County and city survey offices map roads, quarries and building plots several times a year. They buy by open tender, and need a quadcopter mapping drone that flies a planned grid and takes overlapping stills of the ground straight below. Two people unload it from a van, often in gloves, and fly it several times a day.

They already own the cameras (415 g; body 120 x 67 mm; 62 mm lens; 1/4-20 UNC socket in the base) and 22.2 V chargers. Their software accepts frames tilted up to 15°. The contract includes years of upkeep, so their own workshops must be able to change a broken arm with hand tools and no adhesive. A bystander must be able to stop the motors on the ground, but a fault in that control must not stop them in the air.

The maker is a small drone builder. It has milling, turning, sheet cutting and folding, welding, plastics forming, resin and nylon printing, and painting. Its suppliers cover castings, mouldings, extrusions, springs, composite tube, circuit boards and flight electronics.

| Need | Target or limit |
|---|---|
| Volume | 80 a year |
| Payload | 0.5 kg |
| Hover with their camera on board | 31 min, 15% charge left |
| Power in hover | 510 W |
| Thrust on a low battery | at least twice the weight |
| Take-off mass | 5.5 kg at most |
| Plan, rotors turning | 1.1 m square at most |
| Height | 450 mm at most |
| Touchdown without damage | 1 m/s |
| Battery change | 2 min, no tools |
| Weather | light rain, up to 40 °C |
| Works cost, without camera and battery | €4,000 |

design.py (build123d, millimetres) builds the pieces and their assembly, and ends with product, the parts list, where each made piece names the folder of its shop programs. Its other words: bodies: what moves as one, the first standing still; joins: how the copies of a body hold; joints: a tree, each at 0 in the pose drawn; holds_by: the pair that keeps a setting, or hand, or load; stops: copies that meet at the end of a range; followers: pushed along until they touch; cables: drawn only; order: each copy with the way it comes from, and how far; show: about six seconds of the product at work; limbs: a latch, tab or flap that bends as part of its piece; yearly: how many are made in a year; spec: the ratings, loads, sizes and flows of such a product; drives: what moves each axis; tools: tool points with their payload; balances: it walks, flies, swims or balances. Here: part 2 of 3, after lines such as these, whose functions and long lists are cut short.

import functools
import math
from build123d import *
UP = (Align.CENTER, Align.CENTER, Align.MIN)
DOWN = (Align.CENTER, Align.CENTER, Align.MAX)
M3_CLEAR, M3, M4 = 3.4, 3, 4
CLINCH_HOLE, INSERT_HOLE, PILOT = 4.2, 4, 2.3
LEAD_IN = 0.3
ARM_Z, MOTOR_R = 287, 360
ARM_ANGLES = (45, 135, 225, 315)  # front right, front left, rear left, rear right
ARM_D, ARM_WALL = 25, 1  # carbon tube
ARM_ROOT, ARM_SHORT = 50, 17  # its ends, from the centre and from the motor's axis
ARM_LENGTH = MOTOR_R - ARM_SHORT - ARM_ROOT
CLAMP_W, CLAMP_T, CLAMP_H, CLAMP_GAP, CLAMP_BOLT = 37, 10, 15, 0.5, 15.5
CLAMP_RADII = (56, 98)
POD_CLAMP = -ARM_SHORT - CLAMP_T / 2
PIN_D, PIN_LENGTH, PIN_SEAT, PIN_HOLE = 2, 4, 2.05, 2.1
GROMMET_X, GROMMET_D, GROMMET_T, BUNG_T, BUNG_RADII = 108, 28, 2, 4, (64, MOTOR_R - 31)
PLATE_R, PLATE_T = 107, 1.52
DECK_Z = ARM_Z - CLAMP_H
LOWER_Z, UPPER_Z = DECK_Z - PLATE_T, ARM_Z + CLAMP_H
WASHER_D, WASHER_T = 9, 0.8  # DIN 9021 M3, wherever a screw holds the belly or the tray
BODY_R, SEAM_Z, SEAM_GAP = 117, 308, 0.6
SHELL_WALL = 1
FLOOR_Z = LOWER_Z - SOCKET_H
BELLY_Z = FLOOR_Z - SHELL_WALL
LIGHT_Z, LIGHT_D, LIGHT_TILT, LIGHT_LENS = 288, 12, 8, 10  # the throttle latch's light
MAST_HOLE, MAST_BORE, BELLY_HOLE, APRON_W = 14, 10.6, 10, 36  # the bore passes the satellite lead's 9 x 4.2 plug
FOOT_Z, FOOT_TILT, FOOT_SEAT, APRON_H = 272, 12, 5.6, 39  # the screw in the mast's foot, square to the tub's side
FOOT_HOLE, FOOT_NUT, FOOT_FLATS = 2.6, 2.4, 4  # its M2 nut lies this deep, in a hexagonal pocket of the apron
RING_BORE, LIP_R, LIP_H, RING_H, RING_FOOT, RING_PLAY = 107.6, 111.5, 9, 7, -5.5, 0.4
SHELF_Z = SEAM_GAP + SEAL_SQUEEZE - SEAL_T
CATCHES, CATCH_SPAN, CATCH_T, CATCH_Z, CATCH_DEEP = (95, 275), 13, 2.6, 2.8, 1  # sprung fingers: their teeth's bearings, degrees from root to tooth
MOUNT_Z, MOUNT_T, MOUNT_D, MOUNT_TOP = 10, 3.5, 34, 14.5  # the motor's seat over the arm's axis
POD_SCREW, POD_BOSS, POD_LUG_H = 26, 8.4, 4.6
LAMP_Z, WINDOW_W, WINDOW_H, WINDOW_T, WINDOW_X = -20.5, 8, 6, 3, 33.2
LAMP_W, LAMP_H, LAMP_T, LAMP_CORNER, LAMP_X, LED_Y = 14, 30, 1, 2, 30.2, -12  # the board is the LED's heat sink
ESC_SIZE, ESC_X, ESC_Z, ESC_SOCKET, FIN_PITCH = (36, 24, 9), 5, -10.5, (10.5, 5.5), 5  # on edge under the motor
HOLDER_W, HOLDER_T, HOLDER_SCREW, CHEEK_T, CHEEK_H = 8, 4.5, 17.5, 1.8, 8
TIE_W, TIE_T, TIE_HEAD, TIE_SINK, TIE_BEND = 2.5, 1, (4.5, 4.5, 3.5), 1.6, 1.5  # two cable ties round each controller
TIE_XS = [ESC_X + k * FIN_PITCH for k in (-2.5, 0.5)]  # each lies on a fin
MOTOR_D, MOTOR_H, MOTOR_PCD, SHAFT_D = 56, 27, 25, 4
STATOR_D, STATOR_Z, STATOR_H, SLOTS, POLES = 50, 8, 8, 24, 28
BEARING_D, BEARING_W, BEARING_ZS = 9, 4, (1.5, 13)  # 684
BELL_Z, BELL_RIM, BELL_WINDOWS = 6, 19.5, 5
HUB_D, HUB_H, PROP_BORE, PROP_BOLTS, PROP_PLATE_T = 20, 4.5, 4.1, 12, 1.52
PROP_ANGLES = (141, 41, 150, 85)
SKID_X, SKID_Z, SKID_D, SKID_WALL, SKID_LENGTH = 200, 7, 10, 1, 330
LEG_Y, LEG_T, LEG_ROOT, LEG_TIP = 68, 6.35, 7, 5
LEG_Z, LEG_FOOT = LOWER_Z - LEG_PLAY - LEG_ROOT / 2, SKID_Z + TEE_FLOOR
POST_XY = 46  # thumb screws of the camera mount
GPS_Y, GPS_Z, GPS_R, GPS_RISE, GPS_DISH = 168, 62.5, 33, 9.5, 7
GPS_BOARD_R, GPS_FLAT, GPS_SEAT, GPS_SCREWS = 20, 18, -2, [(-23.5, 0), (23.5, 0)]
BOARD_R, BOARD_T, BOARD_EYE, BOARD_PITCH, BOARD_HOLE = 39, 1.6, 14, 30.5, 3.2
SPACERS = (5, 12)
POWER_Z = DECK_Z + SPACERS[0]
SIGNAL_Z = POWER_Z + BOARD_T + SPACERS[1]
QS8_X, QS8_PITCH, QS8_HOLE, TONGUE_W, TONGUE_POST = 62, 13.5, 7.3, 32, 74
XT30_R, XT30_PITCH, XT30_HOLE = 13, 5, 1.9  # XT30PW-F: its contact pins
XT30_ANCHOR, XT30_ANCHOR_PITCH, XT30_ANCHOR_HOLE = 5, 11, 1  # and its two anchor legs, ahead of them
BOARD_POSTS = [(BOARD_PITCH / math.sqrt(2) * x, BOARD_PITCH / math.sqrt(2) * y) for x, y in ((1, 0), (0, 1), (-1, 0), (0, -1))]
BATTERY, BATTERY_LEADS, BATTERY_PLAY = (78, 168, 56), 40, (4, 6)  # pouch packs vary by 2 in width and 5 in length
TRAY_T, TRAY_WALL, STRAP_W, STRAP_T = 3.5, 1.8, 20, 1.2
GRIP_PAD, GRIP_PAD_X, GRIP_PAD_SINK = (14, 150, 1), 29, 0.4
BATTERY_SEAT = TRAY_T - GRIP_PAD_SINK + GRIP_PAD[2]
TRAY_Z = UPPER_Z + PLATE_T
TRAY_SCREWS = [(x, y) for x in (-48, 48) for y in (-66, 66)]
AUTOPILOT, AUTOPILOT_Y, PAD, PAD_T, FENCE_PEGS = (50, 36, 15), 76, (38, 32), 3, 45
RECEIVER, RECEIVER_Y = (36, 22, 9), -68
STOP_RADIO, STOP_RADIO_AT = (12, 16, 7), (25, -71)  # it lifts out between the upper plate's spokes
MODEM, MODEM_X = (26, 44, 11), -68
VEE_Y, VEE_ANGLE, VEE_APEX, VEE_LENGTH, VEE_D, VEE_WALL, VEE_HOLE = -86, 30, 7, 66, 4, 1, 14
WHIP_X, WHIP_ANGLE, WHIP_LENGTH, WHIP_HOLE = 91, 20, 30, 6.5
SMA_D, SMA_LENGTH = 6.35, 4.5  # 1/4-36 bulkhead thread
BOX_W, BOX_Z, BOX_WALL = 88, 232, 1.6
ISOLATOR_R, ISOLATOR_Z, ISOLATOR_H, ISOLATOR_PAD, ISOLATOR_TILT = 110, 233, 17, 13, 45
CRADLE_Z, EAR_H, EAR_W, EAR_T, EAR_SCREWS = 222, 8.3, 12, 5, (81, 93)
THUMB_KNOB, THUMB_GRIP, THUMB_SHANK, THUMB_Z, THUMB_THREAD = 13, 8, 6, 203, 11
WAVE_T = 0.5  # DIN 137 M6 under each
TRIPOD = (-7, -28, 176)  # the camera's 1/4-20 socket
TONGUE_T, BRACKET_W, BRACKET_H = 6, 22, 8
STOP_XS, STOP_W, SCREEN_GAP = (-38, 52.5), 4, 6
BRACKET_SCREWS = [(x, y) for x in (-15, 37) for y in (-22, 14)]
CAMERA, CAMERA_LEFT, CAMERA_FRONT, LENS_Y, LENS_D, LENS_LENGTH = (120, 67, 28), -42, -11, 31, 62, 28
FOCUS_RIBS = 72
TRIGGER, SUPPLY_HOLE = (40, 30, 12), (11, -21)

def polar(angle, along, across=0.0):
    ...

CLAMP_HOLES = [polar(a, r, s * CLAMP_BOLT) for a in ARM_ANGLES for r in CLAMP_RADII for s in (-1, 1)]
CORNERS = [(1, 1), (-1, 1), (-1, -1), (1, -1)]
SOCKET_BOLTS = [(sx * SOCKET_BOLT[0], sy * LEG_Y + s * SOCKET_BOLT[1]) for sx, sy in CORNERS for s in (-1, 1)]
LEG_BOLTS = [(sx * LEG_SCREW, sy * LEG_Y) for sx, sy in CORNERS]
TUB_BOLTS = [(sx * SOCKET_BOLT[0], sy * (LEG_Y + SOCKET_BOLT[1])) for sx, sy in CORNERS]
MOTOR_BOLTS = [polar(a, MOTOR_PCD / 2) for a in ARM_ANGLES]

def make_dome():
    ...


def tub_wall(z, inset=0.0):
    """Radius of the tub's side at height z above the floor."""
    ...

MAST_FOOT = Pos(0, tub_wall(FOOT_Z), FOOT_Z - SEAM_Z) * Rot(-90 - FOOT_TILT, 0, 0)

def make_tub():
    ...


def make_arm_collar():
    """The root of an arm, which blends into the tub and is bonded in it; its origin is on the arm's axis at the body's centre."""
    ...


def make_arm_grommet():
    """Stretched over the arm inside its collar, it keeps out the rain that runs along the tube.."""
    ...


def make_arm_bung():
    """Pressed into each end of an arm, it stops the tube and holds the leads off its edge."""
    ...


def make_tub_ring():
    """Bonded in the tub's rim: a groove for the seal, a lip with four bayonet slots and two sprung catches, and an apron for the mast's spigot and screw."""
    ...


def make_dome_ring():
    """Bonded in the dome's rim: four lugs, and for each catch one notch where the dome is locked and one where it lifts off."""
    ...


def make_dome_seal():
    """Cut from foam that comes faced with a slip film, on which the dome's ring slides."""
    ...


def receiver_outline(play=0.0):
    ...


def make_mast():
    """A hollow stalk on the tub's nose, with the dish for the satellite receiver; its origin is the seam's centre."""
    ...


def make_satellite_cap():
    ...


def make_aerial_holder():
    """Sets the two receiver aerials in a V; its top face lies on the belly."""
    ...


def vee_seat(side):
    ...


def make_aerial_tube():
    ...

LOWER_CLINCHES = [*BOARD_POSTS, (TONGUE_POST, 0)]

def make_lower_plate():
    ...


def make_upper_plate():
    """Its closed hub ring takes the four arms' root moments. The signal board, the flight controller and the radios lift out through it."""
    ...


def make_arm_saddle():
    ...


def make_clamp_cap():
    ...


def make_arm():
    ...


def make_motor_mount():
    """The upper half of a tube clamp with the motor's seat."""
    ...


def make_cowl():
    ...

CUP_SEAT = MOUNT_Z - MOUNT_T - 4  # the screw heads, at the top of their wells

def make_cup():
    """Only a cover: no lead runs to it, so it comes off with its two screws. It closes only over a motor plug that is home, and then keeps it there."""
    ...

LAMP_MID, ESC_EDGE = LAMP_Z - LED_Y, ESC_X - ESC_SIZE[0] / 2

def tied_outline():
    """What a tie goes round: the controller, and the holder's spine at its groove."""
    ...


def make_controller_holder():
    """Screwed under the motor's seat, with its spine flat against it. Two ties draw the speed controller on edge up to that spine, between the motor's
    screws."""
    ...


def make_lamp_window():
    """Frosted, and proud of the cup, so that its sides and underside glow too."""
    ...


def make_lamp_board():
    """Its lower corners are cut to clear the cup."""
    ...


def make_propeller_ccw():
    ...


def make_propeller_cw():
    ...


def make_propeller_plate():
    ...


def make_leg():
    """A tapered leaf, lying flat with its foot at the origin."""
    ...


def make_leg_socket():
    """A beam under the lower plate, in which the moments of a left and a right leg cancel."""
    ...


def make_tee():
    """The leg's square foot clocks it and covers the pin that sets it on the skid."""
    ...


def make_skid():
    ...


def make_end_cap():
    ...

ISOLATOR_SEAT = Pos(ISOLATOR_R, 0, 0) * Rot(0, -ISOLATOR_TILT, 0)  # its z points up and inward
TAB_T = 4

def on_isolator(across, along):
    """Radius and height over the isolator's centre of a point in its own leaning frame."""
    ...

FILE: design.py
def make_mount_frame():
    """The box under the belly, with four arms to the isolators; its origin is at their height."""
    low, high, seat = BOX_Z - ISOLATOR_Z, BELLY_Z - ISOLATOR_Z, ISOLATOR_H / 2
    with BuildPart() as arm:
        with BuildSketch(Plane.XZ):
            Polygon((62, low), on_isolator(-9.9, seat), on_isolator(7, seat), on_isolator(7, seat + TAB_T), on_isolator(-4.5, seat + TAB_T), (84, 6), (62, 18), align=None)
        extrude(amount=5, both=True)
        with Locations(ISOLATOR_SEAT * Pos(0, 0, seat)):
            Cylinder(M3_CLEAR / 2, 3 * TAB_T, mode=Mode.SUBTRACT)
    with BuildPart() as frame:
        with BuildSketch(Plane.XY.offset(low)):
            Rectangle(BOX_W, BOX_W)
            with GridLocations(2 * POST_XY, 2 * POST_XY, 2, 2):
                Circle(6.5)
        extrude(amount=high - low)
        with PolarLocations(0, 4, ARM_ANGLES[0]):
            add(arm.part)
        with BuildSketch(Plane.XY.offset(low + BOX_WALL)):
            RectangleRounded(BOX_W - 2 * BOX_WALL, BOX_W - 2 * BOX_WALL, 8)
        extrude(amount=high, mode=Mode.SUBTRACT)
        with GridLocations(2 * POST_XY, 2 * POST_XY, 2, 2):
            Cylinder(THUMB_SHANK / 2 + 0.25, 80, mode=Mode.SUBTRACT)
        with Locations((-BOX_W / 2, 0, low + 8)):  # way out for the shutter lead
            Box(6, 12, 8, mode=Mode.SUBTRACT)
        with Locations((*SUPPLY_HOLE, low)):  # and for the camera's supply lead
            Cylinder(3.5, 3 * BOX_WALL, mode=Mode.SUBTRACT)
    return frame.part


def make_cradle_ear():
    top, seat = CRADLE_Z - ISOLATOR_Z, -ISOLATOR_H / 2
    heel = lambda depth, z: (on_isolator(0, seat - depth)[0] + z - on_isolator(0, seat - depth)[1], z)
    with BuildPart() as ear:
        with BuildSketch(Plane.XZ):
            Polygon((EAR_SCREWS[0] - 5, top), (EAR_SCREWS[0] - 5, top - EAR_H), heel(EAR_T, top - EAR_H), on_isolator(7, seat - EAR_T), on_isolator(7, seat), heel(0, top), align=None)
        extrude(amount=EAR_W / 2, both=True)
        with Locations(ISOLATOR_SEAT * Pos(0, 0, seat)):
            Cylinder(M3_CLEAR / 2, 3 * EAR_T, mode=Mode.SUBTRACT)
        with Locations(*((r, 0, top) for r in EAR_SCREWS)):
            Cylinder(PILOT / 2, EAR_H, align=DOWN, mode=Mode.SUBTRACT)
    return ear.part


def make_cradle_plate():
    with BuildPart() as plate:
        with BuildSketch() as outline:
            Rectangle(92, 70)
            with PolarLocations(0, 4, ARM_ANGLES[0]):
                Polygon((20, -14), (70, -14), (EAR_SCREWS[1] + 5, -6), (EAR_SCREWS[1] + 5, 6), (70, 14), (20, 14), align=None)
            fillet(outline.vertices(), 4)
            with GridLocations(2 * POST_XY, 2 * POST_XY, 2, 2):
                Circle(THUMB_GRIP / 2 + 3, mode=Mode.SUBTRACT)
            with Locations((11, -4)):
                RectangleRounded(38, 40, 6, mode=Mode.SUBTRACT)
            with Locations(*BRACKET_SCREWS, *(polar(a, r) for a in ARM_ANGLES for r in EAR_SCREWS)):
                Circle(1.6, mode=Mode.SUBTRACT)
        extrude(amount=PLATE_T)
    return plate.part


def make_camera_bracket():
    """Its origin is the camera's tripod socket. Two stops bear on the camera's body, one each side of the screen, so that it can't turn on its screw."""
    top, back = CRADLE_Z - TRIPOD[2], CAMERA_FRONT + CAMERA[2]
    holes = [(x - TRIPOD[0], y - TRIPOD[1]) for x, y in BRACKET_SCREWS]
    with BuildPart() as bracket:
        with BuildSketch(Plane.XY.offset(top)):
            with Locations((20.5, 21)):
                RectangleRounded(68, 54, 3)
            with Locations((18, 24)):
                RectangleRounded(38, 30, 5, mode=Mode.SUBTRACT)
        extrude(amount=-BRACKET_H)
        with BuildSketch(Plane.XZ) as tongue:
            with Locations((0, -12)):
                Rectangle(BRACKET_W, top + 11, align=(Align.CENTER, Align.MIN))
            fillet(tongue.vertices().group_by(Axis.Y)[0], 3)
        extrude(amount=TONGUE_T)
        with BuildSketch(Plane.XZ):  # web on the camera's underside
            Polygon((-10, 12), (-10, top - 1), (-13, top - 1), (STOP_XS[0] - STOP_W / 2, back + 4), (STOP_XS[0] - STOP_W / 2, 12), align=None)
        extrude(amount=3)
        for x, height in zip(STOP_XS, (4, top - back - 1)):
            with Locations((x, -3, back)):
                Box(STOP_W, 11, height, align=(Align.CENTER, Align.MIN, Align.MIN))
        with BuildSketch(Plane.XY.offset(back + SCREEN_GAP)):  # ribs, well clear of the screen
            with Locations(*((x, 24) for x, _ in holes[::2])):
                RectangleRounded(8, 44, 2)
        extrude(amount=top - back - SCREEN_GAP - 1)
        with Locations(*((x, y, top) for x, y in holes)):
            Cylinder(PILOT / 2, 10, align=DOWN, mode=Mode.SUBTRACT)
        with BuildSketch(Plane.XZ):  # a slot, so that the camera is pushed on to its stops and then tightened
            SlotCenterToCenter(1.6, 6.8, rotation=90)
        extrude(amount=TONGUE_T, mode=Mode.SUBTRACT)
    return bracket.part


THUMB_NECK = BOX_Z - WAVE_T - THUMB_Z
THUMB_STEP = BELLY_Z - THUMB_Z - 2
THUMB_KNOB_H = 5


def make_thumb_screw():
    with BuildPart() as screw:
        for d, height in ((THUMB_KNOB, THUMB_KNOB_H), (THUMB_GRIP, THUMB_NECK), (THUMB_SHANK, THUMB_STEP), (M4, THUMB_STEP + THUMB_THREAD)):
            Cylinder(d / 2, height, align=UP)
        chamfer(screw.edges().filter_by(GeomType.CIRCLE).filter_by(lambda e: e.radius > THUMB_GRIP / 2 + 1), 0.5)
        chamfer(screw.edges().sort_by(Axis.Z)[-1], 0.5)
    return screw.part


# ---------------------------------------------------------------- boards and battery tray
XT30_PINS = [(0, XT30_PITCH, XT30_HOLE), (XT30_ANCHOR, XT30_ANCHOR_PITCH, XT30_ANCHOR_HOLE)]


def round_board(tongue):
    with BuildPart() as board:
        with BuildSketch() as outline:
            Circle(BOARD_R)
            if tongue:
                Rectangle(TONGUE_POST + 5, TONGUE_W, align=(Align.MIN, Align.CENTER))
                fillet(outline.vertices().filter_by(lambda v: abs(v.Y) > 1), 4)
            Circle(BOARD_EYE / 2, mode=Mode.SUBTRACT)
            with Locations(*(LOWER_CLINCHES if tongue else BOARD_POSTS)):
                Circle(BOARD_HOLE / 2, mode=Mode.SUBTRACT)
            if tongue:
                with Locations((QS8_X, -QS8_PITCH / 2), (QS8_X, QS8_PITCH / 2)):
                    Circle(QS8_HOLE / 2, mode=Mode.SUBTRACT)
                for ahead, pitch, hole in XT30_PINS:
                    with Locations(*(polar(a, XT30_R + ahead, s * pitch / 2) for a in ARM_ANGLES for s in (-1, 1))):
                        Circle(hole / 2, mode=Mode.SUBTRACT)
        extrude(amount=BOARD_T)
    return board.part


def make_power_board():
    return round_board(True)


def make_signal_board():
    return round_board(False)


def make_battery_tray():
    width, length = BATTERY[0] + BATTERY_PLAY[0], BATTERY[1] + BATTERY_PLAY[1]
    with BuildPart() as tray:
        with BuildSketch():
            RectangleRounded(width + 2 * TRAY_WALL, length + 2 * TRAY_WALL, 3 + TRAY_WALL)
            RectangleRounded(width + 9, 2 * STRAP_W, 2)  # the walls run on outside the strap
        extrude(amount=TRAY_T + 9)
        with BuildSketch():
            with Locations(*((math.copysign(abs(x) - 4, x), y) for x, y in TRAY_SCREWS)):
                RectangleRounded(WASHER_D + 10, 2 * WASHER_D, 4)
        extrude(amount=TRAY_T)
        with BuildSketch(Plane.XY.offset(TRAY_T)):
            RectangleRounded(width, length, 3)
        extrude(amount=10, mode=Mode.SUBTRACT)
        chamfer(tray.faces().sort_by(Axis.Z)[-1].inner_wires()[0].edges(), 0.8)
        with BuildSketch():
            with GridLocations(1, 92, 1, 2):
                RectangleRounded(40, 56, 6)
            with Locations(*TRAY_SCREWS):
                Circle(M3_CLEAR / 2)
        extrude(amount=TRAY_T, mode=Mode.SUBTRACT)
        with Locations(*(h for h in CLAMP_HOLES if abs(h[0]) < width / 2)):  # a key reaches the clamp screws under the floor
            Cylinder(3.5, TRAY_T, align=UP, mode=Mode.SUBTRACT)
        with Locations((-GRIP_PAD_X, 0, TRAY_T), (GRIP_PAD_X, 0, TRAY_T)):
            Box(GRIP_PAD[0] + 0.6, GRIP_PAD[1] + 0.6, GRIP_PAD_SINK, align=DOWN, mode=Mode.SUBTRACT)
        Box(2 * width, STRAP_W + 2, STRAP_T + 0.3, align=UP, mode=Mode.SUBTRACT)  # the strap's way
        with GridLocations(BATTERY[0] + 3, 1, 2, 1):
            Box(4, STRAP_W + 2, 20, align=UP, mode=Mode.SUBTRACT)
    return tray.part


def make_battery_pad():
    """The strap presses the pack on two of these, and it doesn't slide in its play."""
    x, y = min(h for h in CLAMP_HOLES if min(h) > 0)
    with BuildPart() as pad:
        with BuildSketch():
            RectangleRounded(GRIP_PAD[0], GRIP_PAD[1], 2)
            with Locations((x - GRIP_PAD_X, -y), (x - GRIP_PAD_X, y)):
                Circle(3.5, mode=Mode.SUBTRACT)
        extrude(amount=GRIP_PAD[2])
    return pad.part


def make_autopilot_pad():
    with BuildPart() as pad:
        with BuildSketch():
            RectangleRounded(*PAD, 3)
        extrude(amount=PAD_T)
    return pad.part


def make_autopilot_fence():
    """Pegged in the lower plate, it sets the flight controller's heading within a degree and leaves it floating on its pad."""
    width, length = AUTOPILOT[0] + 0.8, AUTOPILOT[1] + 0.8
    with BuildPart() as fence:
        with BuildSketch():
            RectangleRounded(width + 3, length + 3, 5.5)
            RectangleRounded(PAD[0] + 0.6, PAD[1] + 0.6, 3, mode=Mode.SUBTRACT)
        extrude(amount=PAD_T + 3.5)
        with BuildSketch(Plane.XY.offset(1.2)):
            RectangleRounded(width, length, 4)
        extrude(amount=2 * PAD_T, mode=Mode.SUBTRACT)
        chamfer(fence.faces().sort_by(Axis.Z)[-1].inner_wires()[0].edges(), 0.6)
        with GridLocations(FENCE_PEGS, 1, 2, 1):
            Cylinder(M3_CLEAR / 2 - 0.15, PLATE_T - 0.2, align=DOWN)
        chamfer(fence.edges().group_by(Axis.Z)[0], LEAD_IN)
    return fence.part


# ---------------------------------------------------------------- the motor, a bought unit; its origin is the middle of its foot
def ring_of(outer_d, inner_d, z, height):
    with BuildPart() as ring:
        with BuildSketch(Plane.XY.offset(z)):
            Circle(outer_d / 2)
            Circle(inner_d / 2, mode=Mode.SUBTRACT)
        extrude(amount=height)
    return ring.part


def make_motor_base():
    with BuildPart() as base:
        Cylinder(MOUNT_D / 2 - 0.5, 4.5, align=UP)
        Cylinder(8, STATOR_Z, align=UP)
        Cylinder(7, BEARING_ZS[1] + BEARING_W, align=UP)
        Cylinder(BEARING_D / 2 - 0.7, MOTOR_H, align=UP, mode=Mode.SUBTRACT)
        Cylinder(BEARING_D / 2, BEARING_ZS[0] + BEARING_W, align=UP, mode=Mode.SUBTRACT)
        with Locations((0, 0, BEARING_ZS[1])):
            Cylinder(BEARING_D / 2, BEARING_W, align=UP, mode=Mode.SUBTRACT)
        with Locations(*MOTOR_BOLTS):
            Cylinder(M3 / 2, 5, align=UP, mode=Mode.SUBTRACT)
        with PolarLocations(16.5, 4):
            Cylinder(5, 5, align=UP, mode=Mode.SUBTRACT)
    return base.part


def make_motor_stator():
    with BuildPart() as stator:
        with BuildSketch(Plane.XY.offset(STATOR_Z)):
            Circle(14)
            with PolarLocations(0, SLOTS):
                Polygon((13, -0.9), (23.8, -0.9), (23.8, -2.4), (26, -2.4), (26, 2.4), (23.8, 2.4), (23.8, 0.9), (13, 0.9), align=None)
            Circle(STATOR_D / 2, mode=Mode.INTERSECT)
            Circle(7, mode=Mode.SUBTRACT)
        extrude(amount=STATOR_H)
    return stator.part


def make_motor_winding():
    with BuildPart() as coil:
        with BuildSketch(Plane.YZ.offset(16)):
            with Locations((0, STATOR_Z + STATOR_H / 2)):
                RectangleRounded(4, STATOR_H + 3.6, 1.5)
                Rectangle(1.8, STATOR_H, mode=Mode.SUBTRACT)
        extrude(amount=7.5)
    with BuildPart() as winding:
        with PolarLocations(0, SLOTS):
            add(coil.part)
        add(ring_of(45, 39, STATOR_Z - 2.4, 1.2))
    return winding.part


def make_motor_bell():
    with BuildPart() as bell:
        with BuildSketch(Plane.XZ):
            rim, wall = MOTOR_D / 2, MOTOR_D / 2 - 1.2
            Polygon((wall, BELL_Z), (rim, BELL_Z), (rim, BELL_RIM), (17, MOTOR_H - 1.2), (HUB_D / 2, MOTOR_H), (SHAFT_D / 2, MOTOR_H), (SHAFT_D / 2, 17),
                    (2.8, 17), (2.8, 19.5), (9, 19.5), (9, 24), (16.5, 23.8), (wall, 18), align=None)
        revolve(axis=Axis.Z)
        with BuildSketch(Plane.XY.offset(18)) as windows:
            Circle(25.5)
            Circle(13, mode=Mode.SUBTRACT)
            with PolarLocations(15, BELL_WINDOWS):
                Rectangle(30, 5, mode=Mode.SUBTRACT)
            fillet(windows.vertices(), 3)
        extrude(amount=10, mode=Mode.SUBTRACT)
        with Locations((PROP_BOLTS / 2, 0, MOTOR_H), (-PROP_BOLTS / 2, 0, MOTOR_H)):
            Cylinder(M3 / 2, 8, align=DOWN, mode=Mode.SUBTRACT)
    return bell.part


def make_motor_magnets():
    with BuildPart() as magnets:
        add(ring_of(MOTOR_D - 2.4, STATOR_D + 0.6, STATOR_Z - 1.5, STATOR_H + 2))
        with Locations((0, 0, STATOR_Z - 0.5)):
            with PolarLocations(26, POLES):
                Box(3, 1.2, STATOR_H + 1, align=UP, mode=Mode.SUBTRACT)
    return magnets.part


def make_motor_shaft():
    with BuildPart() as shaft:
        Cylinder(SHAFT_D / 2, MOTOR_H + HUB_H + 1, align=UP)
        chamfer(shaft.edges().sort_by(Axis.Z)[-1], 0.5)
        add(ring_of(5, 3.2, BEARING_ZS[0] - 0.65, 0.65), mode=Mode.SUBTRACT)
    return shaft.part


def make_motor_clip():
    with BuildPart() as clip:
        add(ring_of(7, 3.2, BEARING_ZS[0] - 0.6, 0.6))
        Box(5, 2.7, 5, align=(Align.MIN, Align.CENTER, Align.CENTER), mode=Mode.SUBTRACT)
    return clip.part


def make_bearing_outer():
    return ring_of(BEARING_D, 5.7, 0, BEARING_W)


def make_bearing_inner():
    return ring_of(5.6, SHAFT_D, 0, BEARING_W)


# ---------------------------------------------------------------- other bought units
def case(size, corner, edge=0.8):
    with BuildPart() as unit:
        with BuildSketch():
            RectangleRounded(size[0], size[1], corner)
        extrude(amount=size[2])
        fillet(unit.edges().group_by(Axis.Z)[-1], edge)
    return unit.part


def make_speed_controller():
    """Fins on one face, the motor's socket in the other; its supply and throttle leads are potted in."""
    with BuildPart() as controller:
        add(case(ESC_SIZE, 2))
        with GridLocations(FIN_PITCH, 1, 7, 1):
            Box(2.2, ESC_SIZE[1], 2.5, align=UP, mode=Mode.SUBTRACT)
        extrude(MOTOR_SOCKET * keyed(MR30["width"] - 1.6, MR30["depth"] - 1.6, MR30["depth"] / 5), -MR30["deep"], mode=Mode.SUBTRACT)
    return controller.part


def make_controller_tie():
    """Drawn up to 30 N with a tie gun; its head lies under the controller."""
    with BuildPart() as tie:
        with BuildSketch(Plane.YZ):
            add(tied_outline())
            offset(amount=TIE_T)
            add(tied_outline(), mode=Mode.SUBTRACT)
        extrude(amount=TIE_W / 2, both=True)
        with Locations((0, 0, ESC_Z - ESC_SIZE[1] / 2)):
            Box(*TIE_HEAD, align=DOWN)
    return tie.part


def make_autopilot():
    with BuildPart() as autopilot:
        add(case(AUTOPILOT, 4, 1.5))
        with Locations((0, -AUTOPILOT[1] / 2, 10), (0, AUTOPILOT[1] / 2, 10)):  # keyed sockets
            Box(20.5, 2, 4.2, mode=Mode.SUBTRACT)
            with GridLocations(32.5, 1, 2, 1):
                Box(9, 2, 4.2, mode=Mode.SUBTRACT)
        with Locations((AUTOPILOT[0] / 2, 0, 10)):  # the satellite lead's, under the open window of the upper plate
            Box(2, 9, 4.2, mode=Mode.SUBTRACT)
    return autopilot.part


def make_satellite_receiver():
    with BuildPart() as receiver:
        extrude(receiver_outline(), 1.6)
        add(case((25, 25, 5.6), 3, 0.4))
        Box(16, 16, 2.4, align=DOWN)
        with Locations((0, 0, -2.4)):  # keyed socket
            Box(11, 6, 2, align=DOWN)
            Box(9, 4.2, 2, align=DOWN, mode=Mode.SUBTRACT)
    return receiver.part


def make_battery():
    with BuildPart() as battery:
        add(case(BATTERY, 8, 4))
        with Locations((BATTERY[0] / 2 + 4, -68, BATTERY_LEADS)):  # where the leads come out
            Box(14, 14, 18)
    return battery.part


def make_battery_strap():
    low, high = STRAP_T + 0.3, BATTERY_SEAT + BATTERY[2]
    with BuildPart() as strap:
        with BuildSketch(Plane.XZ) as loop:
            with Locations((0, (low + high) / 2)):
                Rectangle(BATTERY[0], high - low)
            fillet(loop.vertices().group_by(Axis.Y)[-1], 4)
            held = loop.sketch_local
            offset(amount=STRAP_T)
            add(held, mode=Mode.SUBTRACT)
        extrude(amount=STRAP_W / 2, both=True)
    return strap.part


def keyed(width, depth, key):
    """The outline of an XT plug: a rectangle with two corners cut off."""
    with BuildSketch() as outline:
        Rectangle(depth, width)
        chamfer(outline.vertices().group_by(Axis.Y)[0], key)
    return outline.sketch


def xt_socket(width, depth, length, deep):
    with BuildPart() as socket:
        extrude(keyed(width, depth, depth / 4), length)
        extrude(Pos(0, 0, length) * keyed(width - 1.6, depth - 1.6, depth / 5), -deep, mode=Mode.SUBTRACT)
    return socket.part


def xt_plug(width, depth, length, deep):
    with BuildPart() as plug:
        extrude(keyed(width, depth, depth / 4), length)
        extrude(keyed(width - 1.56, depth - 1.56, depth / 5), -deep)
    return plug.part


QS8, XT30, MR30 = dict(width=27, depth=13.5, deep=13), dict(width=10.2, depth=5.2, deep=6), dict(width=12.4, depth=5.2, deep=5)
QS8_SOCKET, QS8_PLUG, XT30_SOCKET, XT30_PLUG, MR30_PLUG, MR30_PITCH = 24, 22, 8, 10, 8, 3.5
MOTOR_SOCKET = Pos(*ESC_SOCKET, ESC_SIZE[2]) * Rot(0, 0, 90)


def make_battery_socket():
    with BuildPart() as socket:
        add(xt_socket(length=QS8_SOCKET, **QS8))
        with GridLocations(1, QS8_PITCH, 1, 2):
            Cylinder(QS8_HOLE / 2 - 0.15, 3, align=DOWN)
    return socket.part


def make_arm_socket():
    """It lies on its +x side, with its nose along z; its origin is over its contact pins."""
    with BuildPart() as socket:
        add(xt_plug(length=XT30_SOCKET + 1.5, **XT30).mirror(Plane.XY.offset(XT30_SOCKET / 2)))
        with Locations((XT30["depth"] / 2, 0, XT30_ANCHOR)):
            Box(1.5, XT30_ANCHOR_PITCH + 1, 2, align=(Align.MAX, Align.CENTER, Align.CENTER))
        with BuildSketch(Plane.YZ.offset(XT30["depth"] / 2 - 1)):
            for ahead, pitch, hole in XT30_PINS:
                with Locations((-pitch / 2, ahead), (pitch / 2, ahead)):
                    Circle(hole / 2 - 0.1)
        extrude(amount=4)
    return socket.part


def make_arm_plug():
    """Its shroud goes over the socket's nose."""
    return xt_socket(length=XT30_PLUG, **XT30).mirror(Plane.XY.offset(XT30_PLUG / 2))


def make_latch_light():
    """The lens, proud of its bezel."""
    with BuildPart() as lens:
        with Locations((0, 0, 0.6)):
            Cylinder(LIGHT_LENS / 2, 1.8, align=UP)
    return lens.part


def make_latch_bezel():
    """A 12 mm panel lamp; its origin is under the bezel."""
    with BuildPart() as bezel:
        Cylinder(7, 1.8, align=UP)
        chamfer(bezel.edges().sort_by(Axis.Z)[-1], 1)
        add(make_latch_light(), mode=Mode.SUBTRACT)
        Cylinder(LIGHT_D / 2, 10, align=DOWN)
        Cylinder(5, 18, align=DOWN)
    return bezel.part


def panel_nut(d, flats):
    with BuildPart() as nut:
        with BuildSketch():
            RegularPolygon(flats / 2, 6, major_radius=False)
            Circle(d / 2, mode=Mode.SUBTRACT)
        extrude(amount=-2)
    return nut.part


def make_belly_grommet():
    """Its membrane grips the trigger lead."""
    with BuildPart() as grommet:
        with Locations((0, 0, -1), (0, 0, SHELL_WALL)):
            Cylinder(BELLY_HOLE / 2 + 0.8, 1, align=UP)
        Cylinder(BELLY_HOLE / 2 + 0.1, SHELL_WALL, align=UP)
        Cylinder(0.9, 6, mode=Mode.SUBTRACT)
    return grommet.part


def make_whip():
    with BuildPart() as whip:
        Cylinder(4.5, 4, align=DOWN)
        Cylinder(SMA_D / 2, SMA_LENGTH, align=UP)
        with Locations(Pos(0, 0, -2) * Rot(0, WHIP_ANGLE, 0)):
            Cylinder(2.2, WHIP_LENGTH, align=DOWN)
        fillet(whip.edges().filter_by(GeomType.CIRCLE).sort_by(Axis.Z)[0], 1.5)
    return whip.part


def rope_loop(stand_off, height):
    with BuildPart() as rope:
        with BuildSketch(Plane.XZ.offset(stand_off), mode=Mode.PRIVATE) as loop:
            SlotOverall(22, height)
        path = loop.sketch.wire()
        with BuildSketch(Plane(path @ 0, z_dir=path % 0)):
            Circle(0.8)
        sweep(path=path)
    return rope.part


def make_isolator():
    """Two pads, each tapped M3, with four loops of wire rope between them."""
    with BuildPart() as isolator:
        with Locations((0, 0, ISOLATOR_H / 2 - 2), (0, 0, 2 - ISOLATOR_H / 2)):
            Box(ISOLATOR_PAD, ISOLATOR_PAD, 4)
        for turn, stand_off in ((0, 4.7), (90, 2.8)):
            with PolarLocations(0, 2, turn):
                add(rope_loop(stand_off, ISOLATOR_H - 4 - turn / 45))
        Cylinder(M3 / 2, ISOLATOR_H, mode=Mode.SUBTRACT)
    return isolator.part


USB, USB_NOSE = Pos(CAMERA_LEFT, 12, 7) * Rot(0, -90, 0), (1.8, 6.9, 5.4)
LENS_SEAT = Pos(0, LENS_Y, CAMERA_FRONT - 7)


def lens_bayonet(play=0.0):
    """The neck and lugs of an E mount, 46.1 mm throat.."""
    with BuildPart() as bayonet:
        Cylinder(23 + play, 5 + play, align=UP)
        with Locations((0, 0, 2)):
            Cylinder(24.5 + play, 1.2 + play, align=UP)
    return bayonet.part

def make_camera():
    """A mirrorless camera, lens down; its origin is the tripod socket in its underside."""
    width, height, depth = CAMERA
    right, back = CAMERA_LEFT + width, CAMERA_FRONT + depth
    with BuildPart() as camera:
        with BuildSketch(Plane.XZ) as plan:
            Polygon((CAMERA_LEFT, CAMERA_FRONT), (right - 31, CAMERA_FRONT), (right - 29, -28), (right, -28), (right, back), (CAMERA_LEFT, back), align=None)
            fillet(plan.vertices().group_by(Axis.Y)[0], 10)
            fillet(plan.vertices().group_by(Axis.Y)[-1].sort_by(Axis.X)[-1], 7)
            fillet(plan.vertices().group_by(Axis.X)[0], 3)
        extrude(amount=-height)
        with BuildSketch(Plane.YZ):  # the grip slopes to the shutter button
            Polygon((46, -29), (height + 1, -29), (height + 1, CAMERA_FRONT - 0.5), (60, CAMERA_FRONT - 0.5), align=None)
        extrude(amount=right + 1, mode=Mode.SUBTRACT)
        chamfer(camera.faces().sort_by(Axis.Y)[0].edges(), 1)
        with Locations(LENS_SEAT):
            Cylinder(29, 7, align=UP)
        add(LENS_SEAT * lens_bayonet(0.05), mode=Mode.SUBTRACT)
        with Locations((7, 25, back)):  # screen
            Box(84, 46, 2.5, align=UP)
        with Locations((-25, 58, back)):  # eyecup
            add(case((30, 17, 10), 5, 2))
        with Locations((46, height, 7), (66, height, 7)):  # dials
            Cylinder(8, 5, rotation=(90, 0, 0))
        with Locations((0, height, 4)):  # hot shoe
            Box(21, 3, 19)
        with Locations((right + 1, 54, 2), (CAMERA_LEFT - 1, 54, 2)):  # strap lugs
            Box(7, 9, 2.5)
        with Locations((right + 2.2, 54, 2), (CAMERA_LEFT - 2.2, 54, 2)):
            Box(2, 6, 3, mode=Mode.SUBTRACT)
        with Locations((right + 3.6, 54, -1.8)):  # strap ring, hanging in the right one
            Torus(4.8, 0.6, rotation=(90, 0, 0))
        with BuildSketch(Plane.XZ):  # battery door, its latch and the type plate
            with Locations((right - 17, -4)):
                RectangleRounded(25, 36, 5)
                RectangleRounded(23.6, 34.6, 4.3, mode=Mode.SUBTRACT)
                RectangleRounded(12, 6, 1)
            with Locations((-26, 0)):
                Rectangle(22, 8)
        extrude(amount=-0.5, mode=Mode.SUBTRACT)
        Cylinder(3.175, 14, rotation=(90, 0, 0), mode=Mode.SUBTRACT)  # 1/4-20 UNC
        with Locations(USB):  # micro USB socket
            Box(*USB_NOSE, align=DOWN, mode=Mode.SUBTRACT)
    return camera.part


def make_lens():
    r = LENS_D / 2
    with BuildPart() as lens:
        with BuildSketch(Plane.XZ):
            Polygon((0, 0), (r - 1.5, 0), (r - 1.5, -8), (r, -9), (r, -12), (r - 0.6, -12.3), (r - 0.6, -13), (r, -13.3), (r, -20), (r - 2, -LENS_LENGTH + 1.5),
                    (r - 3.5, -LENS_LENGTH), (24.5, -LENS_LENGTH), (24.5, 3 - LENS_LENGTH), (10, 5 - LENS_LENGTH), (0, 3.5 - LENS_LENGTH), align=None)
        revolve(axis=Axis.Z)
        with Locations((0, 0, -16.6)):  # ribs of the focus ring
            with PolarLocations(r, FOCUS_RIBS):
                Box(0.8, 1.2, 5, mode=Mode.SUBTRACT)
        add(ring_of(LENS_D + 1, LENS_D - 3, -22.4, 0.6), mode=Mode.SUBTRACT)  # seam of the hood
        add(lens_bayonet())
    return lens.part


def make_camera_screw():
    with BuildPart() as screw:
        Cylinder(7.5, 3.5, align=UP)
        chamfer(screw.edges().sort_by(Axis.Z)[-1], 0.6)
        Cylinder(3.175, TONGUE_T + 5, align=DOWN)
        with Locations((0, 0, 3.5)):
            Box(16, 1.6, 3, rotation=(0, 0, 40), mode=Mode.SUBTRACT)
    return screw.part


def make_shutter_plug():
    with BuildPart() as plug:
        add(case((7, 11, 19), 2, 1.5))
        Box(USB_NOSE[0] + 0.04, *USB_NOSE[1:], align=DOWN)  # the shell is sprung in its socket
    return plug.part


def make_spacer(height):
    """A hexagon spacer, male below and female above."""
    with BuildPart() as spacer:
        with BuildSketch():
            RegularPolygon(2.75, 6, major_radius=False)
        extrude(amount=height)
        Cylinder(M3 / 2, 5, align=DOWN)
        with Locations((0, 0, height)):
            Cylinder(M3 / 2, min(height - 0.8, 6), align=DOWN, mode=Mode.SUBTRACT)
    return spacer.part


# ---------------------------------------------------------------- standard parts
@functools.cache
def screw(d, length, head_d, head_h, edge, key):
    with BuildPart() as one:
        Cylinder(head_d / 2, head_h, align=UP)
        fillet(one.edges().sort_by(Axis.Z)[-1], edge)
        Cylinder(d / 2, length, align=DOWN)
        with BuildSketch(Plane.XY.offset(head_h)):
            RegularPolygon(key / 2, 6, major_radius=False)
        extrude(amount=-0.6 * head_h, mode=Mode.SUBTRACT)
    return one.part


def cap_screw(length):
    return screw(M3, length, 5.5, 3, 0.3, 2.5)


def button_screw(length):
    return screw(M3, length, 5.7, 1.65, 1.4, 2)


def tapping_screw(length):
    return screw(2.9, length, 5.5, 2.4, 1, 2)


def cap_tapping_screw():
    return screw(2.2, 6.5, 4.2, 1.8, 0.7, 1.5)


def make_mast_screw():
    return screw(2, 10, 3.8, 2, 0.2, 1.5)


def make_mast_nut():
    with BuildPart() as nut:
        with BuildSketch():
            RegularPolygon(FOOT_FLATS / 2, 6, major_radius=False)
            Circle(1, mode=Mode.SUBTRACT)
        extrude(amount=1.6)
    return nut.part


def make_clinch_nut():
    with BuildPart() as nut:
        add(ring_of(6.3, M3, 0, 1.5))
        add(ring_of(CLINCH_HOLE, M3, -0.9, 0.9))
    return nut.part


def make_dowel():
    with BuildPart() as dowel:
        Cylinder(PIN_D / 2, PIN_LENGTH, align=UP)
        chamfer(dowel.edges().filter_by(GeomType.CIRCLE), 0.2)
    return dowel.part


# ---------------------------------------------------------------- places
FLIP = Rot(180, 0, 0)
SEAM = Pos(0, 0, SEAM_Z)
ARMS = [Rot(0, 0, a) * Pos(0, 0, ARM_Z) for a in ARM_ANGLES]
PODS = [arm * Pos(MOTOR_R, 0, 0) for arm in ARMS]
MOTORS = [pod * Pos(0, 0, MOUNT_Z) for pod in PODS]
ROTORS = [motor * Rot(0, 0, blade_angle - a) for motor, blade_angle, a in zip(MOTORS, PROP_ANGLES, ARM_ANGLES)]
CLAMPS = [arm * Pos(r, 0, 0) for arm in ARMS for r in CLAMP_RADII]
POD_CAPS = [pod * Pos(POD_CLAMP, 0, 0) * FLIP for pod in PODS]
FACING_OUT = Rot(0, 90, 0) * Rot(0, 0, 90)
LAMPS = [pod * Pos(LAMP_X, 0, LAMP_MID) * FACING_OUT for pod in PODS]
CONTROLLERS = [pod * Pos(ESC_X, -ESC_SIZE[2] / 2, ESC_Z) * Rot(-90, 0, 0) for pod in PODS]
SIDES = [Rot(0, 0, 0), Rot(0, 0, 180)]  # starboard, port
DIAGONALS = [Rot(0, 0, a) * Pos(0, 0, ISOLATOR_Z) for a in ARM_ANGLES]
ISOLATORS = [diagonal * ISOLATOR_SEAT for diagonal in DIAGONALS]
LIGHT = Pos(0, -tub_wall(LIGHT_Z), LIGHT_Z) * Rot(90 + LIGHT_TILT, 0, 0)
VEE = Pos(0, VEE_Y, BELLY_Z)
BOARD_TOP = POWER_Z + BOARD_T
XT30S = [Rot(0, 0, a) * Pos(XT30_R, 0, BOARD_TOP + XT30["depth"] / 2) * Rot(0, 90, 0) for a in ARM_ANGLES]
SHUTTER = Pos(TRIPOD) * USB

if __name__ == "__main__":
    arm_tube, saddle, clamp_cap, dowel, clinch = make_arm(), make_arm_saddle(), make_clamp_cap(), make_dowel(), make_clinch_nut()
    collar, motor_mount, cowl, cup, window, lamp = make_arm_collar(), make_motor_mount(), make_cowl(), make_cup(), make_lamp_window(), make_lamp_board()
    base, stator, winding, bell, magnets = make_motor_base(), make_motor_stator(), make_motor_winding(), make_motor_bell(), make_motor_magnets()
    shaft, clip, outer_ring, inner_ring = make_motor_shaft(), make_motor_clip(), make_bearing_outer(), make_bearing_inner()
    ccw, cw, prop_plate, controller = make_propeller_ccw(), make_propeller_cw(), make_propeller_plate(), make_speed_controller()
    leg, leg_socket, tee, skid, end_cap = make_leg(), make_leg_socket(), make_tee(), make_skid(), make_end_cap()
    isolator, ear, thumb_screw, aerial_tube, whip = make_isolator(), make_cradle_ear(), make_thumb_screw(), make_aerial_tube(), make_whip()
    low_spacer, high_spacer, insert = make_spacer(SPACERS[0]), make_spacer(SPACERS[1]), ring_of(INSERT_HOLE, M3, -4, 4)
    arm_socket, arm_plug, motor_plug, holder, battery_pad = make_arm_socket(), make_arm_plug(), xt_plug(length=MR30_PLUG, **MR30), make_controller_holder(), make_battery_pad()
    grommet, bung, washer, wave_washer = make_arm_grommet(), make_arm_bung(), ring_of(WASHER_D, 3.2, 0, WASHER_T), ring_of(12, 6.4, 0, WAVE_T)
    controller_tie = make_controller_tie()
    assembly = Compound(children=[
        SEAM * make_tub(),  # Tub-1
        SEAM * make_tub_ring(),  # Tub ring-1
        SEAM * Pos(0, 0, SHELF_Z) * make_dome_seal(),  # Dome seal-1
        SEAM * Pos(0, 0, SEAM_GAP) * make_dome(),  # Dome-1
        SEAM * Pos(0, 0, SEAM_GAP) * make_dome_ring(),  # Dome ring-1
        *[arm * collar for arm in ARMS],  # Arm collar
        *[arm * Pos(GROMMET_X, 0, 0) * FACING_OUT * grommet for arm in ARMS],  # Arm grommet
        Pos(0, 0, BELLY_Z) * make_belly_grommet(),  # Belly grommet-1
        SEAM * make_mast(),  # Mast-1
        SEAM * Pos(0, GPS_Y, GPS_Z) * make_satellite_cap(),  # Satellite cap-1
        SEAM * Pos(0, GPS_Y, GPS_Z + GPS_SEAT) * make_satellite_receiver(),  # Satellite receiver-1
        *[SEAM * Pos(x, GPS_Y + y, GPS_Z + GPS_SEAT) * FLIP * cap_tapping_screw() for x, y in GPS_SCREWS],  # Cap screw
        SEAM * MAST_FOOT * Pos(0, 0, FOOT_SEAT) * make_mast_screw(),  # Mast screw-1
        SEAM * MAST_FOOT * Pos(0, 0, -FOOT_NUT) * FLIP * make_mast_nut(),  # Mast nut-1
        LIGHT * make_latch_bezel(),  # Latch bezel-1
        LIGHT * make_latch_light(),  # Latch light-1
        LIGHT * Pos(0, 0, -SHELL_WALL - 0.3) * panel_nut(LIGHT_D, 14),  # Latch nut-1
        VEE * make_aerial_holder(),  # Aerial holder-1
        *[VEE * vee_seat(side) * aerial_tube for side in (-1, 1)],  # Aerial tube
        *[side * Pos(WHIP_X, 0, BELLY_Z) * whip for side in SIDES],  # Telemetry aerial
        *[side * Pos(WHIP_X, 0, FLOOR_Z) * FLIP * panel_nut(SMA_D, 8) for side in SIDES],  # Aerial nut

        Pos(0, 0, LOWER_Z) * make_lower_plate(),  # Lower plate-1
        Pos(0, 0, UPPER_Z) * make_upper_plate(),  # Upper plate-1
        *[Pos(x, y, LOWER_Z) * FLIP * clinch for x, y in LOWER_CLINCHES],  # Clinch nut
        *[Pos(x, y, UPPER_Z) * FLIP * clinch for x, y in TRAY_SCREWS],  # Clinch nut
        *[clamp * FLIP * saddle for clamp in CLAMPS],  # Arm saddle
        *[place * clamp_cap for place in CLAMPS + POD_CAPS],  # Clamp cap
        *[place * Pos(0, 0, CLAMP_H - PIN_LENGTH) * dowel for place in CLAMPS[0::2] + POD_CAPS],  # Arm pin
        *[Pos(x, y, LOWER_Z) * FLIP * button_screw(6) for x, y in CLAMP_HOLES],  # Saddle screw
        *[Pos(x, y, UPPER_Z + PLATE_T) * button_screw(25) for x, y in CLAMP_HOLES],  # Clamp screw
        *[cap * Pos(0, s * CLAMP_BOLT, CLAMP_H) * button_screw(25) for cap in POD_CAPS for s in (-1, 1)],  # Clamp screw
        *[arm * Pos(ARM_ROOT, 0, 0) * arm_tube for arm in ARMS[:2]],  # Front arm
        *[arm * Pos(ARM_ROOT, 0, 0) * arm_tube for arm in ARMS[2:]],  # Rear arm
        *[arm * Pos(r, 0, 0) * FACING_OUT * bung for arm in ARMS for r in BUNG_RADII],  # Arm bung

        *[pod * motor_mount for pod in PODS],  # Motor mount
        *[pod * cowl for pod in PODS],  # Cowl
        *[pod * cup for pod in PODS],  # Cup
        *[pod * Pos(0, s * POD_SCREW, MOUNT_Z) * FLIP * insert for pod in PODS for s in (-1, 1)],  # Cowl insert
        *[pod * Pos(0, s * POD_SCREW, CUP_SEAT) * FLIP * cap_screw(12) for pod in PODS for s in (-1, 1)],  # Pod screw
        *[pod * holder for pod in PODS],  # Controller holder
        *[pod * Pos(0, s * HOLDER_SCREW, MOUNT_Z - MOUNT_T - HOLDER_T) * FLIP * button_screw(8) for pod in PODS for s in (-1, 1)],  # Holder screw
        *[place * controller for place in CONTROLLERS],  # Speed controller
        *[pod * Pos(x, 0, 0) * controller_tie for pod in PODS for x in TIE_XS],  # Controller tie
        *[place * MOTOR_SOCKET * motor_plug for place in CONTROLLERS],  # Motor plug
        *[pod * Pos(WINDOW_X, 0, LAMP_Z) * FACING_OUT * window for pod in PODS],  # Lamp window
        LAMPS[0] * lamp,  # Green lamp board-1
        LAMPS[1] * lamp,  # Red lamp board-1
        *[place * lamp for place in LAMPS[2:]],  # White lamp board
        *[motor * base for motor in MOTORS],  # Motor base
        *[motor * stator for motor in MOTORS],  # Motor stator
        *[motor * winding for motor in MOTORS],  # Motor winding
        *[motor * Pos(0, 0, z) * outer_ring for motor in MOTORS for z in BEARING_ZS],  # Bearing outer ring
        *[rotor * Pos(0, 0, z) * inner_ring for rotor in ROTORS for z in BEARING_ZS],  # Bearing inner ring
        *[rotor * bell for rotor in ROTORS],  # Motor bell
        *[rotor * magnets for rotor in ROTORS],  # Motor magnets
        *[rotor * shaft for rotor in ROTORS],  # Motor shaft
        *[rotor * clip for rotor in ROTORS],  # Motor clip
        *[motor * Pos(x, y, -MOUNT_T) * FLIP * cap_screw(8) for motor in MOTORS for x, y in MOTOR_BOLTS],  # Motor screw
        *[rotor * Pos(0, 0, MOTOR_H) * ccw for rotor in ROTORS[0::2]],  # Propeller CCW
        *[rotor * Pos(0, 0, MOTOR_H) * cw for rotor in ROTORS[1::2]],  # Propeller CW
        *[rotor * Pos(0, 0, MOTOR_H + HUB_H) * prop_plate for rotor in ROTORS],  # Propeller plate
        *[rotor * Pos(s * PROP_BOLTS / 2, 0, MOTOR_H + HUB_H + PROP_PLATE_T) * cap_screw(12) for rotor in ROTORS for s in (-1, 1)],  # Propeller screw

        *[side * Pos(SKID_X, s * LEG_Y + LEG_T / 2, LEG_FOOT) * Rot(90, 0, 0) * leg for side in SIDES for s in (-1, 1)],  # Leg
        *[side * Pos(SKID_X, s * LEG_Y, SKID_Z) * tee for side in SIDES for s in (-1, 1)],  # Tee
        *[side * Pos(SKID_X, 0, SKID_Z) * skid for side in SIDES],  # Skid
        *[side * Pos(SKID_X, s * LEG_Y, LEG_FOOT - PIN_LENGTH) * dowel for side in SIDES for s in (-1, 1)],  # Skid pin
        *[side * Pos(SKID_X, s * SKID_LENGTH / 2, SKID_Z) * Rot(-90 * s, 0, 0) * end_cap for side in SIDES for s in (-1, 1)],  # End cap
        *[side * Pos(0, LEG_Y, LOWER_Z) * leg_socket for side in SIDES],  # Leg socket
        *[Pos(x, y, DECK_Z) * button_screw(6) for x, y in SOCKET_BOLTS],  # Socket screw
        *[Pos(x, y, BELLY_Z) * FLIP * washer for x, y in LEG_BOLTS + TUB_BOLTS],  # Wide washer
        *[Pos(x, y, BELLY_Z - WASHER_T) * FLIP * button_screw(10) for x, y in LEG_BOLTS],  # Leg screw
        *[Pos(x, y, BELLY_Z - WASHER_T) * FLIP * button_screw(6) for x, y in TUB_BOLTS],  # Tub screw

        *[Pos(x, y, DECK_Z) * low_spacer for x, y in LOWER_CLINCHES],  # Low spacer
        *[Pos(x, y, BOARD_TOP) * high_spacer for x, y in BOARD_POSTS],  # High spacer
        Pos(0, 0, POWER_Z) * make_power_board(),  # Power board-1
        Pos(0, 0, SIGNAL_Z) * make_signal_board(),  # Signal board-1
        *[Pos(x, y, SIGNAL_Z + BOARD_T) * button_screw(5) for x, y in BOARD_POSTS],  # Board screw
        Pos(TONGUE_POST, 0, BOARD_TOP) * button_screw(5),  # Board screw
        *[place * arm_socket for place in XT30S],  # Arm socket
        *[place * Pos(0, 0, XT30_SOCKET) * arm_plug for place in XT30S],  # Arm plug
        Pos(QS8_X, 0, BOARD_TOP) * make_battery_socket(),  # Battery socket-1
        Pos(QS8_X, 0, BOARD_TOP + QS8_SOCKET) * xt_plug(length=QS8_PLUG, **QS8),  # Battery plug-1
        Pos(0, AUTOPILOT_Y, DECK_Z) * make_autopilot_fence(),  # Autopilot fence-1
        Pos(0, AUTOPILOT_Y, DECK_Z) * make_autopilot_pad(),  # Autopilot pad-1
        Pos(0, AUTOPILOT_Y, DECK_Z + PAD_T) * make_autopilot(),  # Flight controller-1
        Pos(0, RECEIVER_Y, DECK_Z) * case(RECEIVER, 2),  # Radio receiver-1
        Pos(*STOP_RADIO_AT, DECK_Z) * case(STOP_RADIO, 2),  # Stop receiver-1
        Pos(MODEM_X, 0, DECK_Z) * case(MODEM, 2),  # Telemetry modem-1
        Pos(0, 0, TRAY_Z) * make_battery_tray(),  # Battery tray-1
        *[Pos(x, y, TRAY_Z + TRAY_T) * washer for x, y in TRAY_SCREWS],  # Wide washer
        *[Pos(x, y, TRAY_Z + TRAY_T + WASHER_T) * cap_screw(8) for x, y in TRAY_SCREWS],  # Tray screw
        *[side * Pos(GRIP_PAD_X, 0, TRAY_Z + TRAY_T - GRIP_PAD_SINK) * battery_pad for side in SIDES],  # Battery pad
        Pos(0, 0, TRAY_Z + BATTERY_SEAT) * make_battery(),  # Battery-1
        Pos(0, 0, TRAY_Z) * make_battery_strap(),  # Battery strap-1

        Pos(0, 0, ISOLATOR_Z) * make_mount_frame(),  # Mount frame-1
        Pos(0, 0, BOX_Z + BOX_WALL) * case(TRIGGER, 3),  # Trigger unit-1
        *[Pos(sx * POST_XY, sy * POST_XY, THUMB_Z) * thumb_screw for sx, sy in CORNERS],  # Thumb screw
        *[Pos(sx * POST_XY, sy * POST_XY, BOX_Z - WAVE_T) * wave_washer for sx, sy in CORNERS],  # Wave washer
        *[place * isolator for place in ISOLATORS],  # Isolator
        *[place * Pos(0, 0, ISOLATOR_H / 2 + TAB_T) * cap_screw(8) for place in ISOLATORS],  # Isolator screw
        *[place * FLIP * Pos(0, 0, ISOLATOR_H / 2 + EAR_T) * cap_screw(8) for place in ISOLATORS],  # Isolator screw
        *[diagonal * ear for diagonal in DIAGONALS],  # Cradle ear
        Pos(0, 0, CRADLE_Z) * make_cradle_plate(),  # Cradle plate-1
        *[Pos(*polar(a, r), CRADLE_Z + PLATE_T) * tapping_screw(9.5) for a in ARM_ANGLES for r in EAR_SCREWS],  # Cradle screw
        *[Pos(x, y, CRADLE_Z + PLATE_T) * tapping_screw(9.5) for x, y in BRACKET_SCREWS],  # Cradle screw
        Pos(TRIPOD) * make_camera_bracket(),  # Camera bracket-1
        Pos(TRIPOD) * make_camera(),  # Camera-1
        Pos(TRIPOD) * LENS_SEAT * make_lens(),  # Lens-1
        Pos(TRIPOD) * Rot(90, 0, 0) * Pos(0, 0, TONGUE_T) * make_camera_screw(),  # Camera screw-1
        SHUTTER * make_shutter_plug(),  # Shutter plug-1
    ])


# ---------------------------------------------------------------- the product
def spot(place, x=0.0, y=0.0, z=0.0):
    return [round(v, 3) for v in (place * Pos(x, y, z)).position]


def way(place, x=0.0, y=0.0, z=0.0):
    return [round(v, 5) for v in ((place * Pos(x, y, z)).position - place.position).normalized()]


def copies(name, *numbers):
    return [f"{name}-{n}" for n in numbers]


def of(name, k, each=1):
    """The copies that belong to the k-th arm, side or corner."""
    return copies(name, *range(k * each + 1, k * each + each + 1))


def first(name, count):
    return of(name, 0, count)


def put(names, coming_from=None, travel=30):
    names = [names] if isinstance(names, str) else names
    return {"put": names, "from": list(coming_from), "travel": travel} if coming_from else {"put": names}


def group(name, *steps):
    return {"group": name, "steps": list(steps)}


def made(folder, material, finish, **more):
    return {"folder": folder, "material": material, "finish": finish, **more}


def unit(name, material, finish, grams, **more):
    return {"bought": name, "material": material, "finish": finish, "grams": grams, **more}


def tapped(d, pitch, start, end, male=False):
    return {"male": male, "d": d, "pitch": pitch, "from": list(start), "to": list(end)}


def cable(d, finish, place, *points):
    """points: x, y, z and the direction there, in the frame of place."""
    return {"d": d, "finish": finish, "through": [["frame", spot(place, *p[:3]), way(place, *p[3:])] for p in points]}


HERE, ABOVE, BELOW = Location(), (0, 0, 1), (0, 0, -1)
ALLOY, HARD_ALLOY = "aluminium 6061-T6", "aluminium 7075-T6"
CARBON, BLACK, ORANGE = "#17181a paint", "#222325 plastic", "#f5330f paint"
MOTOR = "brushless outrunner motor 5008, 340 rpm/V, 22.2 V 600 W, 56 mm"
CARBON_FIBRE, ARM_TUBE = "carbon fibre", "roll-wrapped carbon fibre tube 25 x 23, with 45 degree plies, 80 GPa along its axis"
CAMERA_UNIT = "mirrorless camera 24 MP with 20 mm pancake lens and a 7.4 V supply coupler"
LIGHT_UNIT = "panel lamp 12 mm with a red and green LED, 5 V, IP65"
ARM_NAMES = ["Front arm-1", "Front arm-2", "Rear arm-1", "Rear arm-2"]
LAMP_NAMES = ["Green lamp board-1", "Red lamp board-1", "White lamp board-1", "White lamp board-2"]
PROP_NAMES = ["Propeller CCW-1", "Propeller CW-1", "Propeller CCW-2", "Propeller CW-2"]
ROTOR_NAMES = ["front right rotor", "front left rotor", "rear left rotor", "rear right rotor"]
SENSES = (1, -1, 1, -1)
FOUR = range(4)


def motor_fixed(k):
    return [*of("Motor base", k), *of("Motor stator", k), *of("Motor winding", k), *of("Bearing outer ring", k, 2)]


def motor_turning(k):
    return [*of("Motor bell", k), *of("Motor magnets", k), *of("Motor shaft", k), *of("Motor clip", k), *of("Bearing inner ring", k, 2)]


def pinned_cap(cap, pin, up):
    return group(f"pinned cap {pin}", put(f"Clamp cap-{cap}"), put(f"Arm pin-{pin}", up, 8))


def bung_on_leads(n, mouth):
    return {"put": [f"Arm bung-{n}"], "path": [[22 * v for v in mouth], [0, 0, ARM_D]]}


def arm_steps(k):
    out, back = way(ARMS[k], 1), way(ARMS[k], -1)
    controller = [*of("Controller holder", k), *of("Speed controller", k), *of("Controller tie", k, 2), LAMP_NAMES[k]]
    return [
        pinned_cap(9 + k, 5 + k, BELOW),
        group(f"cowl {k + 1}", put(of("Cowl", k)), put(of("Cowl insert", k, 2), BELOW, 15)),
        group(f"cup {k + 1}", put(of("Cup", k)), put(of("Lamp window", k), out, 8)),
        group(f"controller {k + 1}", put(of("Controller holder", k)), put([*of("Speed controller", k), LAMP_NAMES[k]], BELOW),
              {"put": of("Controller tie", k, 2), "in_place": "tied"}),
        # The six leads are drawn through the bare tube, plugs first. Then each bung is slipped on them by its slits and pressed in, the outer one
        # with the controller held back. From here on the tube and the controller move as one, so the leads stay straight at the potting.
        group(f"wired tube {k + 1}", put(ARM_NAMES[k]), put(f"@controller {k + 1}", out, ARM_LENGTH + 50),
              {**bung_on_leads(2 * k + 2, out), "aside": {name: [30 * v for v in out] for name in controller}}, bung_on_leads(2 * k + 1, back)),
        group(f"arm {k + 1}", put(of("Motor mount", k)), put(f"@cowl {k + 1}", ABOVE), put(motor_fixed(k) + motor_turning(k), ABOVE), put(of("Motor screw", k, 4), BELOW),
              put(f"@wired tube {k + 1}", BELOW, 40), put(of("Holder screw", k, 2), BELOW), put(f"@pinned cap {5 + k}", BELOW, 20),
              put(copies("Clamp screw", 17 + 2 * k, 18 + 2 * k), BELOW), put(of("Motor plug", k), way(ARMS[k], 0, 1), 10),
              put(f"@cup {k + 1}", BELOW, 40), put(of("Pod screw", k, 2), BELOW, 45)),
        put(f"@arm {k + 1}", out, 90),
        {"put": of("Arm plug", k), "path": [[8 * v for v in out], [0, 0, 40]]},  # on the ends of the arm's leads, while the deck is still open
        pinned_cap(2 * k + 1, k + 1, ABOVE),
        put(f"@pinned cap {k + 1}", ABOVE),
        put(f"Clamp cap-{2 * k + 2}", ABOVE)]


def gear_steps(k):
    """The legs go into their sockets first, and are the jig for their skid."""
    side = SIDES[k]
    return [
        put(of("Leg", k, 2), way(side, 1), 95),
        group(f"skid {k + 1}", put(of("Skid", k)),
              *(put(f"{name}-{2 * k + n}", way(side, 0, s), travel) for name, travel in (("Tee", 120), ("End cap", 15)) for n, s in ((1, -1), (2, 1))),
              put(of("Skid pin", k, 2), ABOVE, 20)),
        put(f"@skid {k + 1}", BELOW, 20)]


def belly_screws(name, washers_before):
    """Each goes up with its washer lying on its head."""
    return [step for k in FOUR for step in (group(f"{name.lower()} {k + 1}", put(of(name, k)), put(of("Wide washer", washers_before + k), ABOVE, 12)),
                                            put(f"@{name.lower()} {k + 1}", BELOW))]


def catch(n, bearing):
    """A finger of the tub ring, which bends inward about its root."""
    root, slit = polar(bearing - CATCH_SPAN + 0.2, LIP_R - CATCH_T / 2), polar(bearing + 1.75, LIP_R - CATCH_T / 2)
    xs, ys = (root[0], slit[0]), [math.copysign(r, root[1]) for r in (RING_BORE - 2, LIP_R + 2 * CATCH_DEEP)]
    return {"name": f"dome catch {n}", "of": "Tub ring-1", "box": [[min(xs), min(ys), CATCH_Z - 0.4], [max(xs), max(ys), LIP_H + 1]],
            "at": [*root, (CATCH_Z + LIP_H) / 2], "axis": [0, 0, 1], "range": [0, 3.5]}


ORDER = [
    put("Tub-1"),
    put("Tub ring-1", ABOVE, 40),
    *(step for k in FOUR for step in (group(f"collar {k + 1}", put(of("Arm collar", k)), put(of("Arm grommet", k), way(ARMS[k], -1), 10)), put(f"@collar {k + 1}", way(ARMS[k], 1), 15))),
    put("Mast-1", (0, 1, 0), 20),
    put("Mast screw-1", way(MAST_FOOT, 0, 0, 1), 20),
    put("Mast nut-1", way(MAST_FOOT, 0, 0, -1), 10),
    put("Satellite receiver-1", ABOVE, 15),
    put("Satellite cap-1", ABOVE, 15),
    put(first("Cap screw", 2), BELOW, 15),
    put("Belly grommet-1", ABOVE, 10),
    group("vee", put("Aerial holder-1"), *(put(f"Aerial tube-{n}", way(vee_seat(s), 0, 0, -1), 12) for n, s in ((1, -1), (2, 1)))),
    put("@vee", BELOW, 10),
    put(first("Telemetry aerial", 2), BELOW, 10),
    put(first("Aerial nut", 2), ABOVE, 10),
    group("lower deck", put("Lower plate-1"), put(first("Clinch nut", 5), BELOW, 10), put(first("Leg socket", 2), BELOW), put(first("Socket screw", 8), ABOVE, 15),
          put(first("Arm saddle", 8), ABOVE), put(first("Saddle screw", 16), BELOW, 15), put(first("Low spacer", 5), ABOVE, 15), put("Autopilot fence-1", ABOVE, 10)),
    put("@lower deck", ABOVE, 65),
    *belly_screws("Tub screw", 4),
    *gear_steps(0), *gear_steps(1),
    *belly_screws("Leg screw", 0),
    put(["Latch bezel-1", "Latch light-1"], way(LIGHT, 0, 0, 1), 25),
    put("Latch nut-1", way(LIGHT, 0, 0, -1), 20),
    group("power", put("Power board-1"), put([*first("Arm socket", 4), "Battery socket-1"], ABOVE, 10)),
    put("@power", ABOVE, 40),
    put([*first("High spacer", 4), "Board screw-5"], ABOVE),
    *(step for k in FOUR for step in arm_steps(k)),
    group("upper deck", put("Upper plate-1"), put(copies("Clinch nut", *range(6, 10)), BELOW, 10)),
    put("@upper deck", ABOVE),
    put(first("Clamp screw", 16), ABOVE, 35),
    put("Signal board-1", ABOVE),
    put(first("Board screw", 4), ABOVE),
    put(["Autopilot pad-1", "Radio receiver-1", "Stop receiver-1", "Telemetry modem-1"], ABOVE, 50),
    put("Flight controller-1", ABOVE, 50),
    put("Dome seal-1", ABOVE, 15),
    put("Battery tray-1", ABOVE),
    put(copies("Wide washer", *range(9, 13)), ABOVE, 15),
    put(first("Tray screw", 4), ABOVE),
    put(first("Battery pad", 2), ABOVE, 15),
    group("cradle", put("Cradle plate-1"), put([*first("Cradle ear", 4), "Camera bracket-1"], BELOW), put(first("Cradle screw", 12), ABOVE, 15),
          *(step for k in FOUR for step in (put(of("Isolator", k), way(ISOLATORS[k], 0, 0, 1), 10), put(f"Isolator screw-{k + 5}", way(ISOLATORS[k], 0, 0, -1), 15)))),
    group("mount", put("Mount frame-1"), put("Trigger unit-1", ABOVE), put("@cradle", BELOW),
          *(put(of("Isolator screw", k), way(ISOLATORS[k], 0, 0, 1), 12) for k in FOUR)),
    put("@mount", BELOW, 40),
    put(first("Wave washer", 4), BELOW, 20),
    put(first("Thumb screw", 4), BELOW, 70),
    put(["Camera-1", "Lens-1"], BELOW, 50),
    put("Camera screw-1", (0, -1, 0), 15),
    put("Shutter plug-1", (-1, 0, 0), 10),
    put("Battery-1", ABOVE),
    {"put": ["Battery strap-1"], "in_place": "threaded"},
    put("Battery plug-1", ABOVE, 20),
    group("lid", put("Dome-1"), put("Dome ring-1", BELOW, 15)),
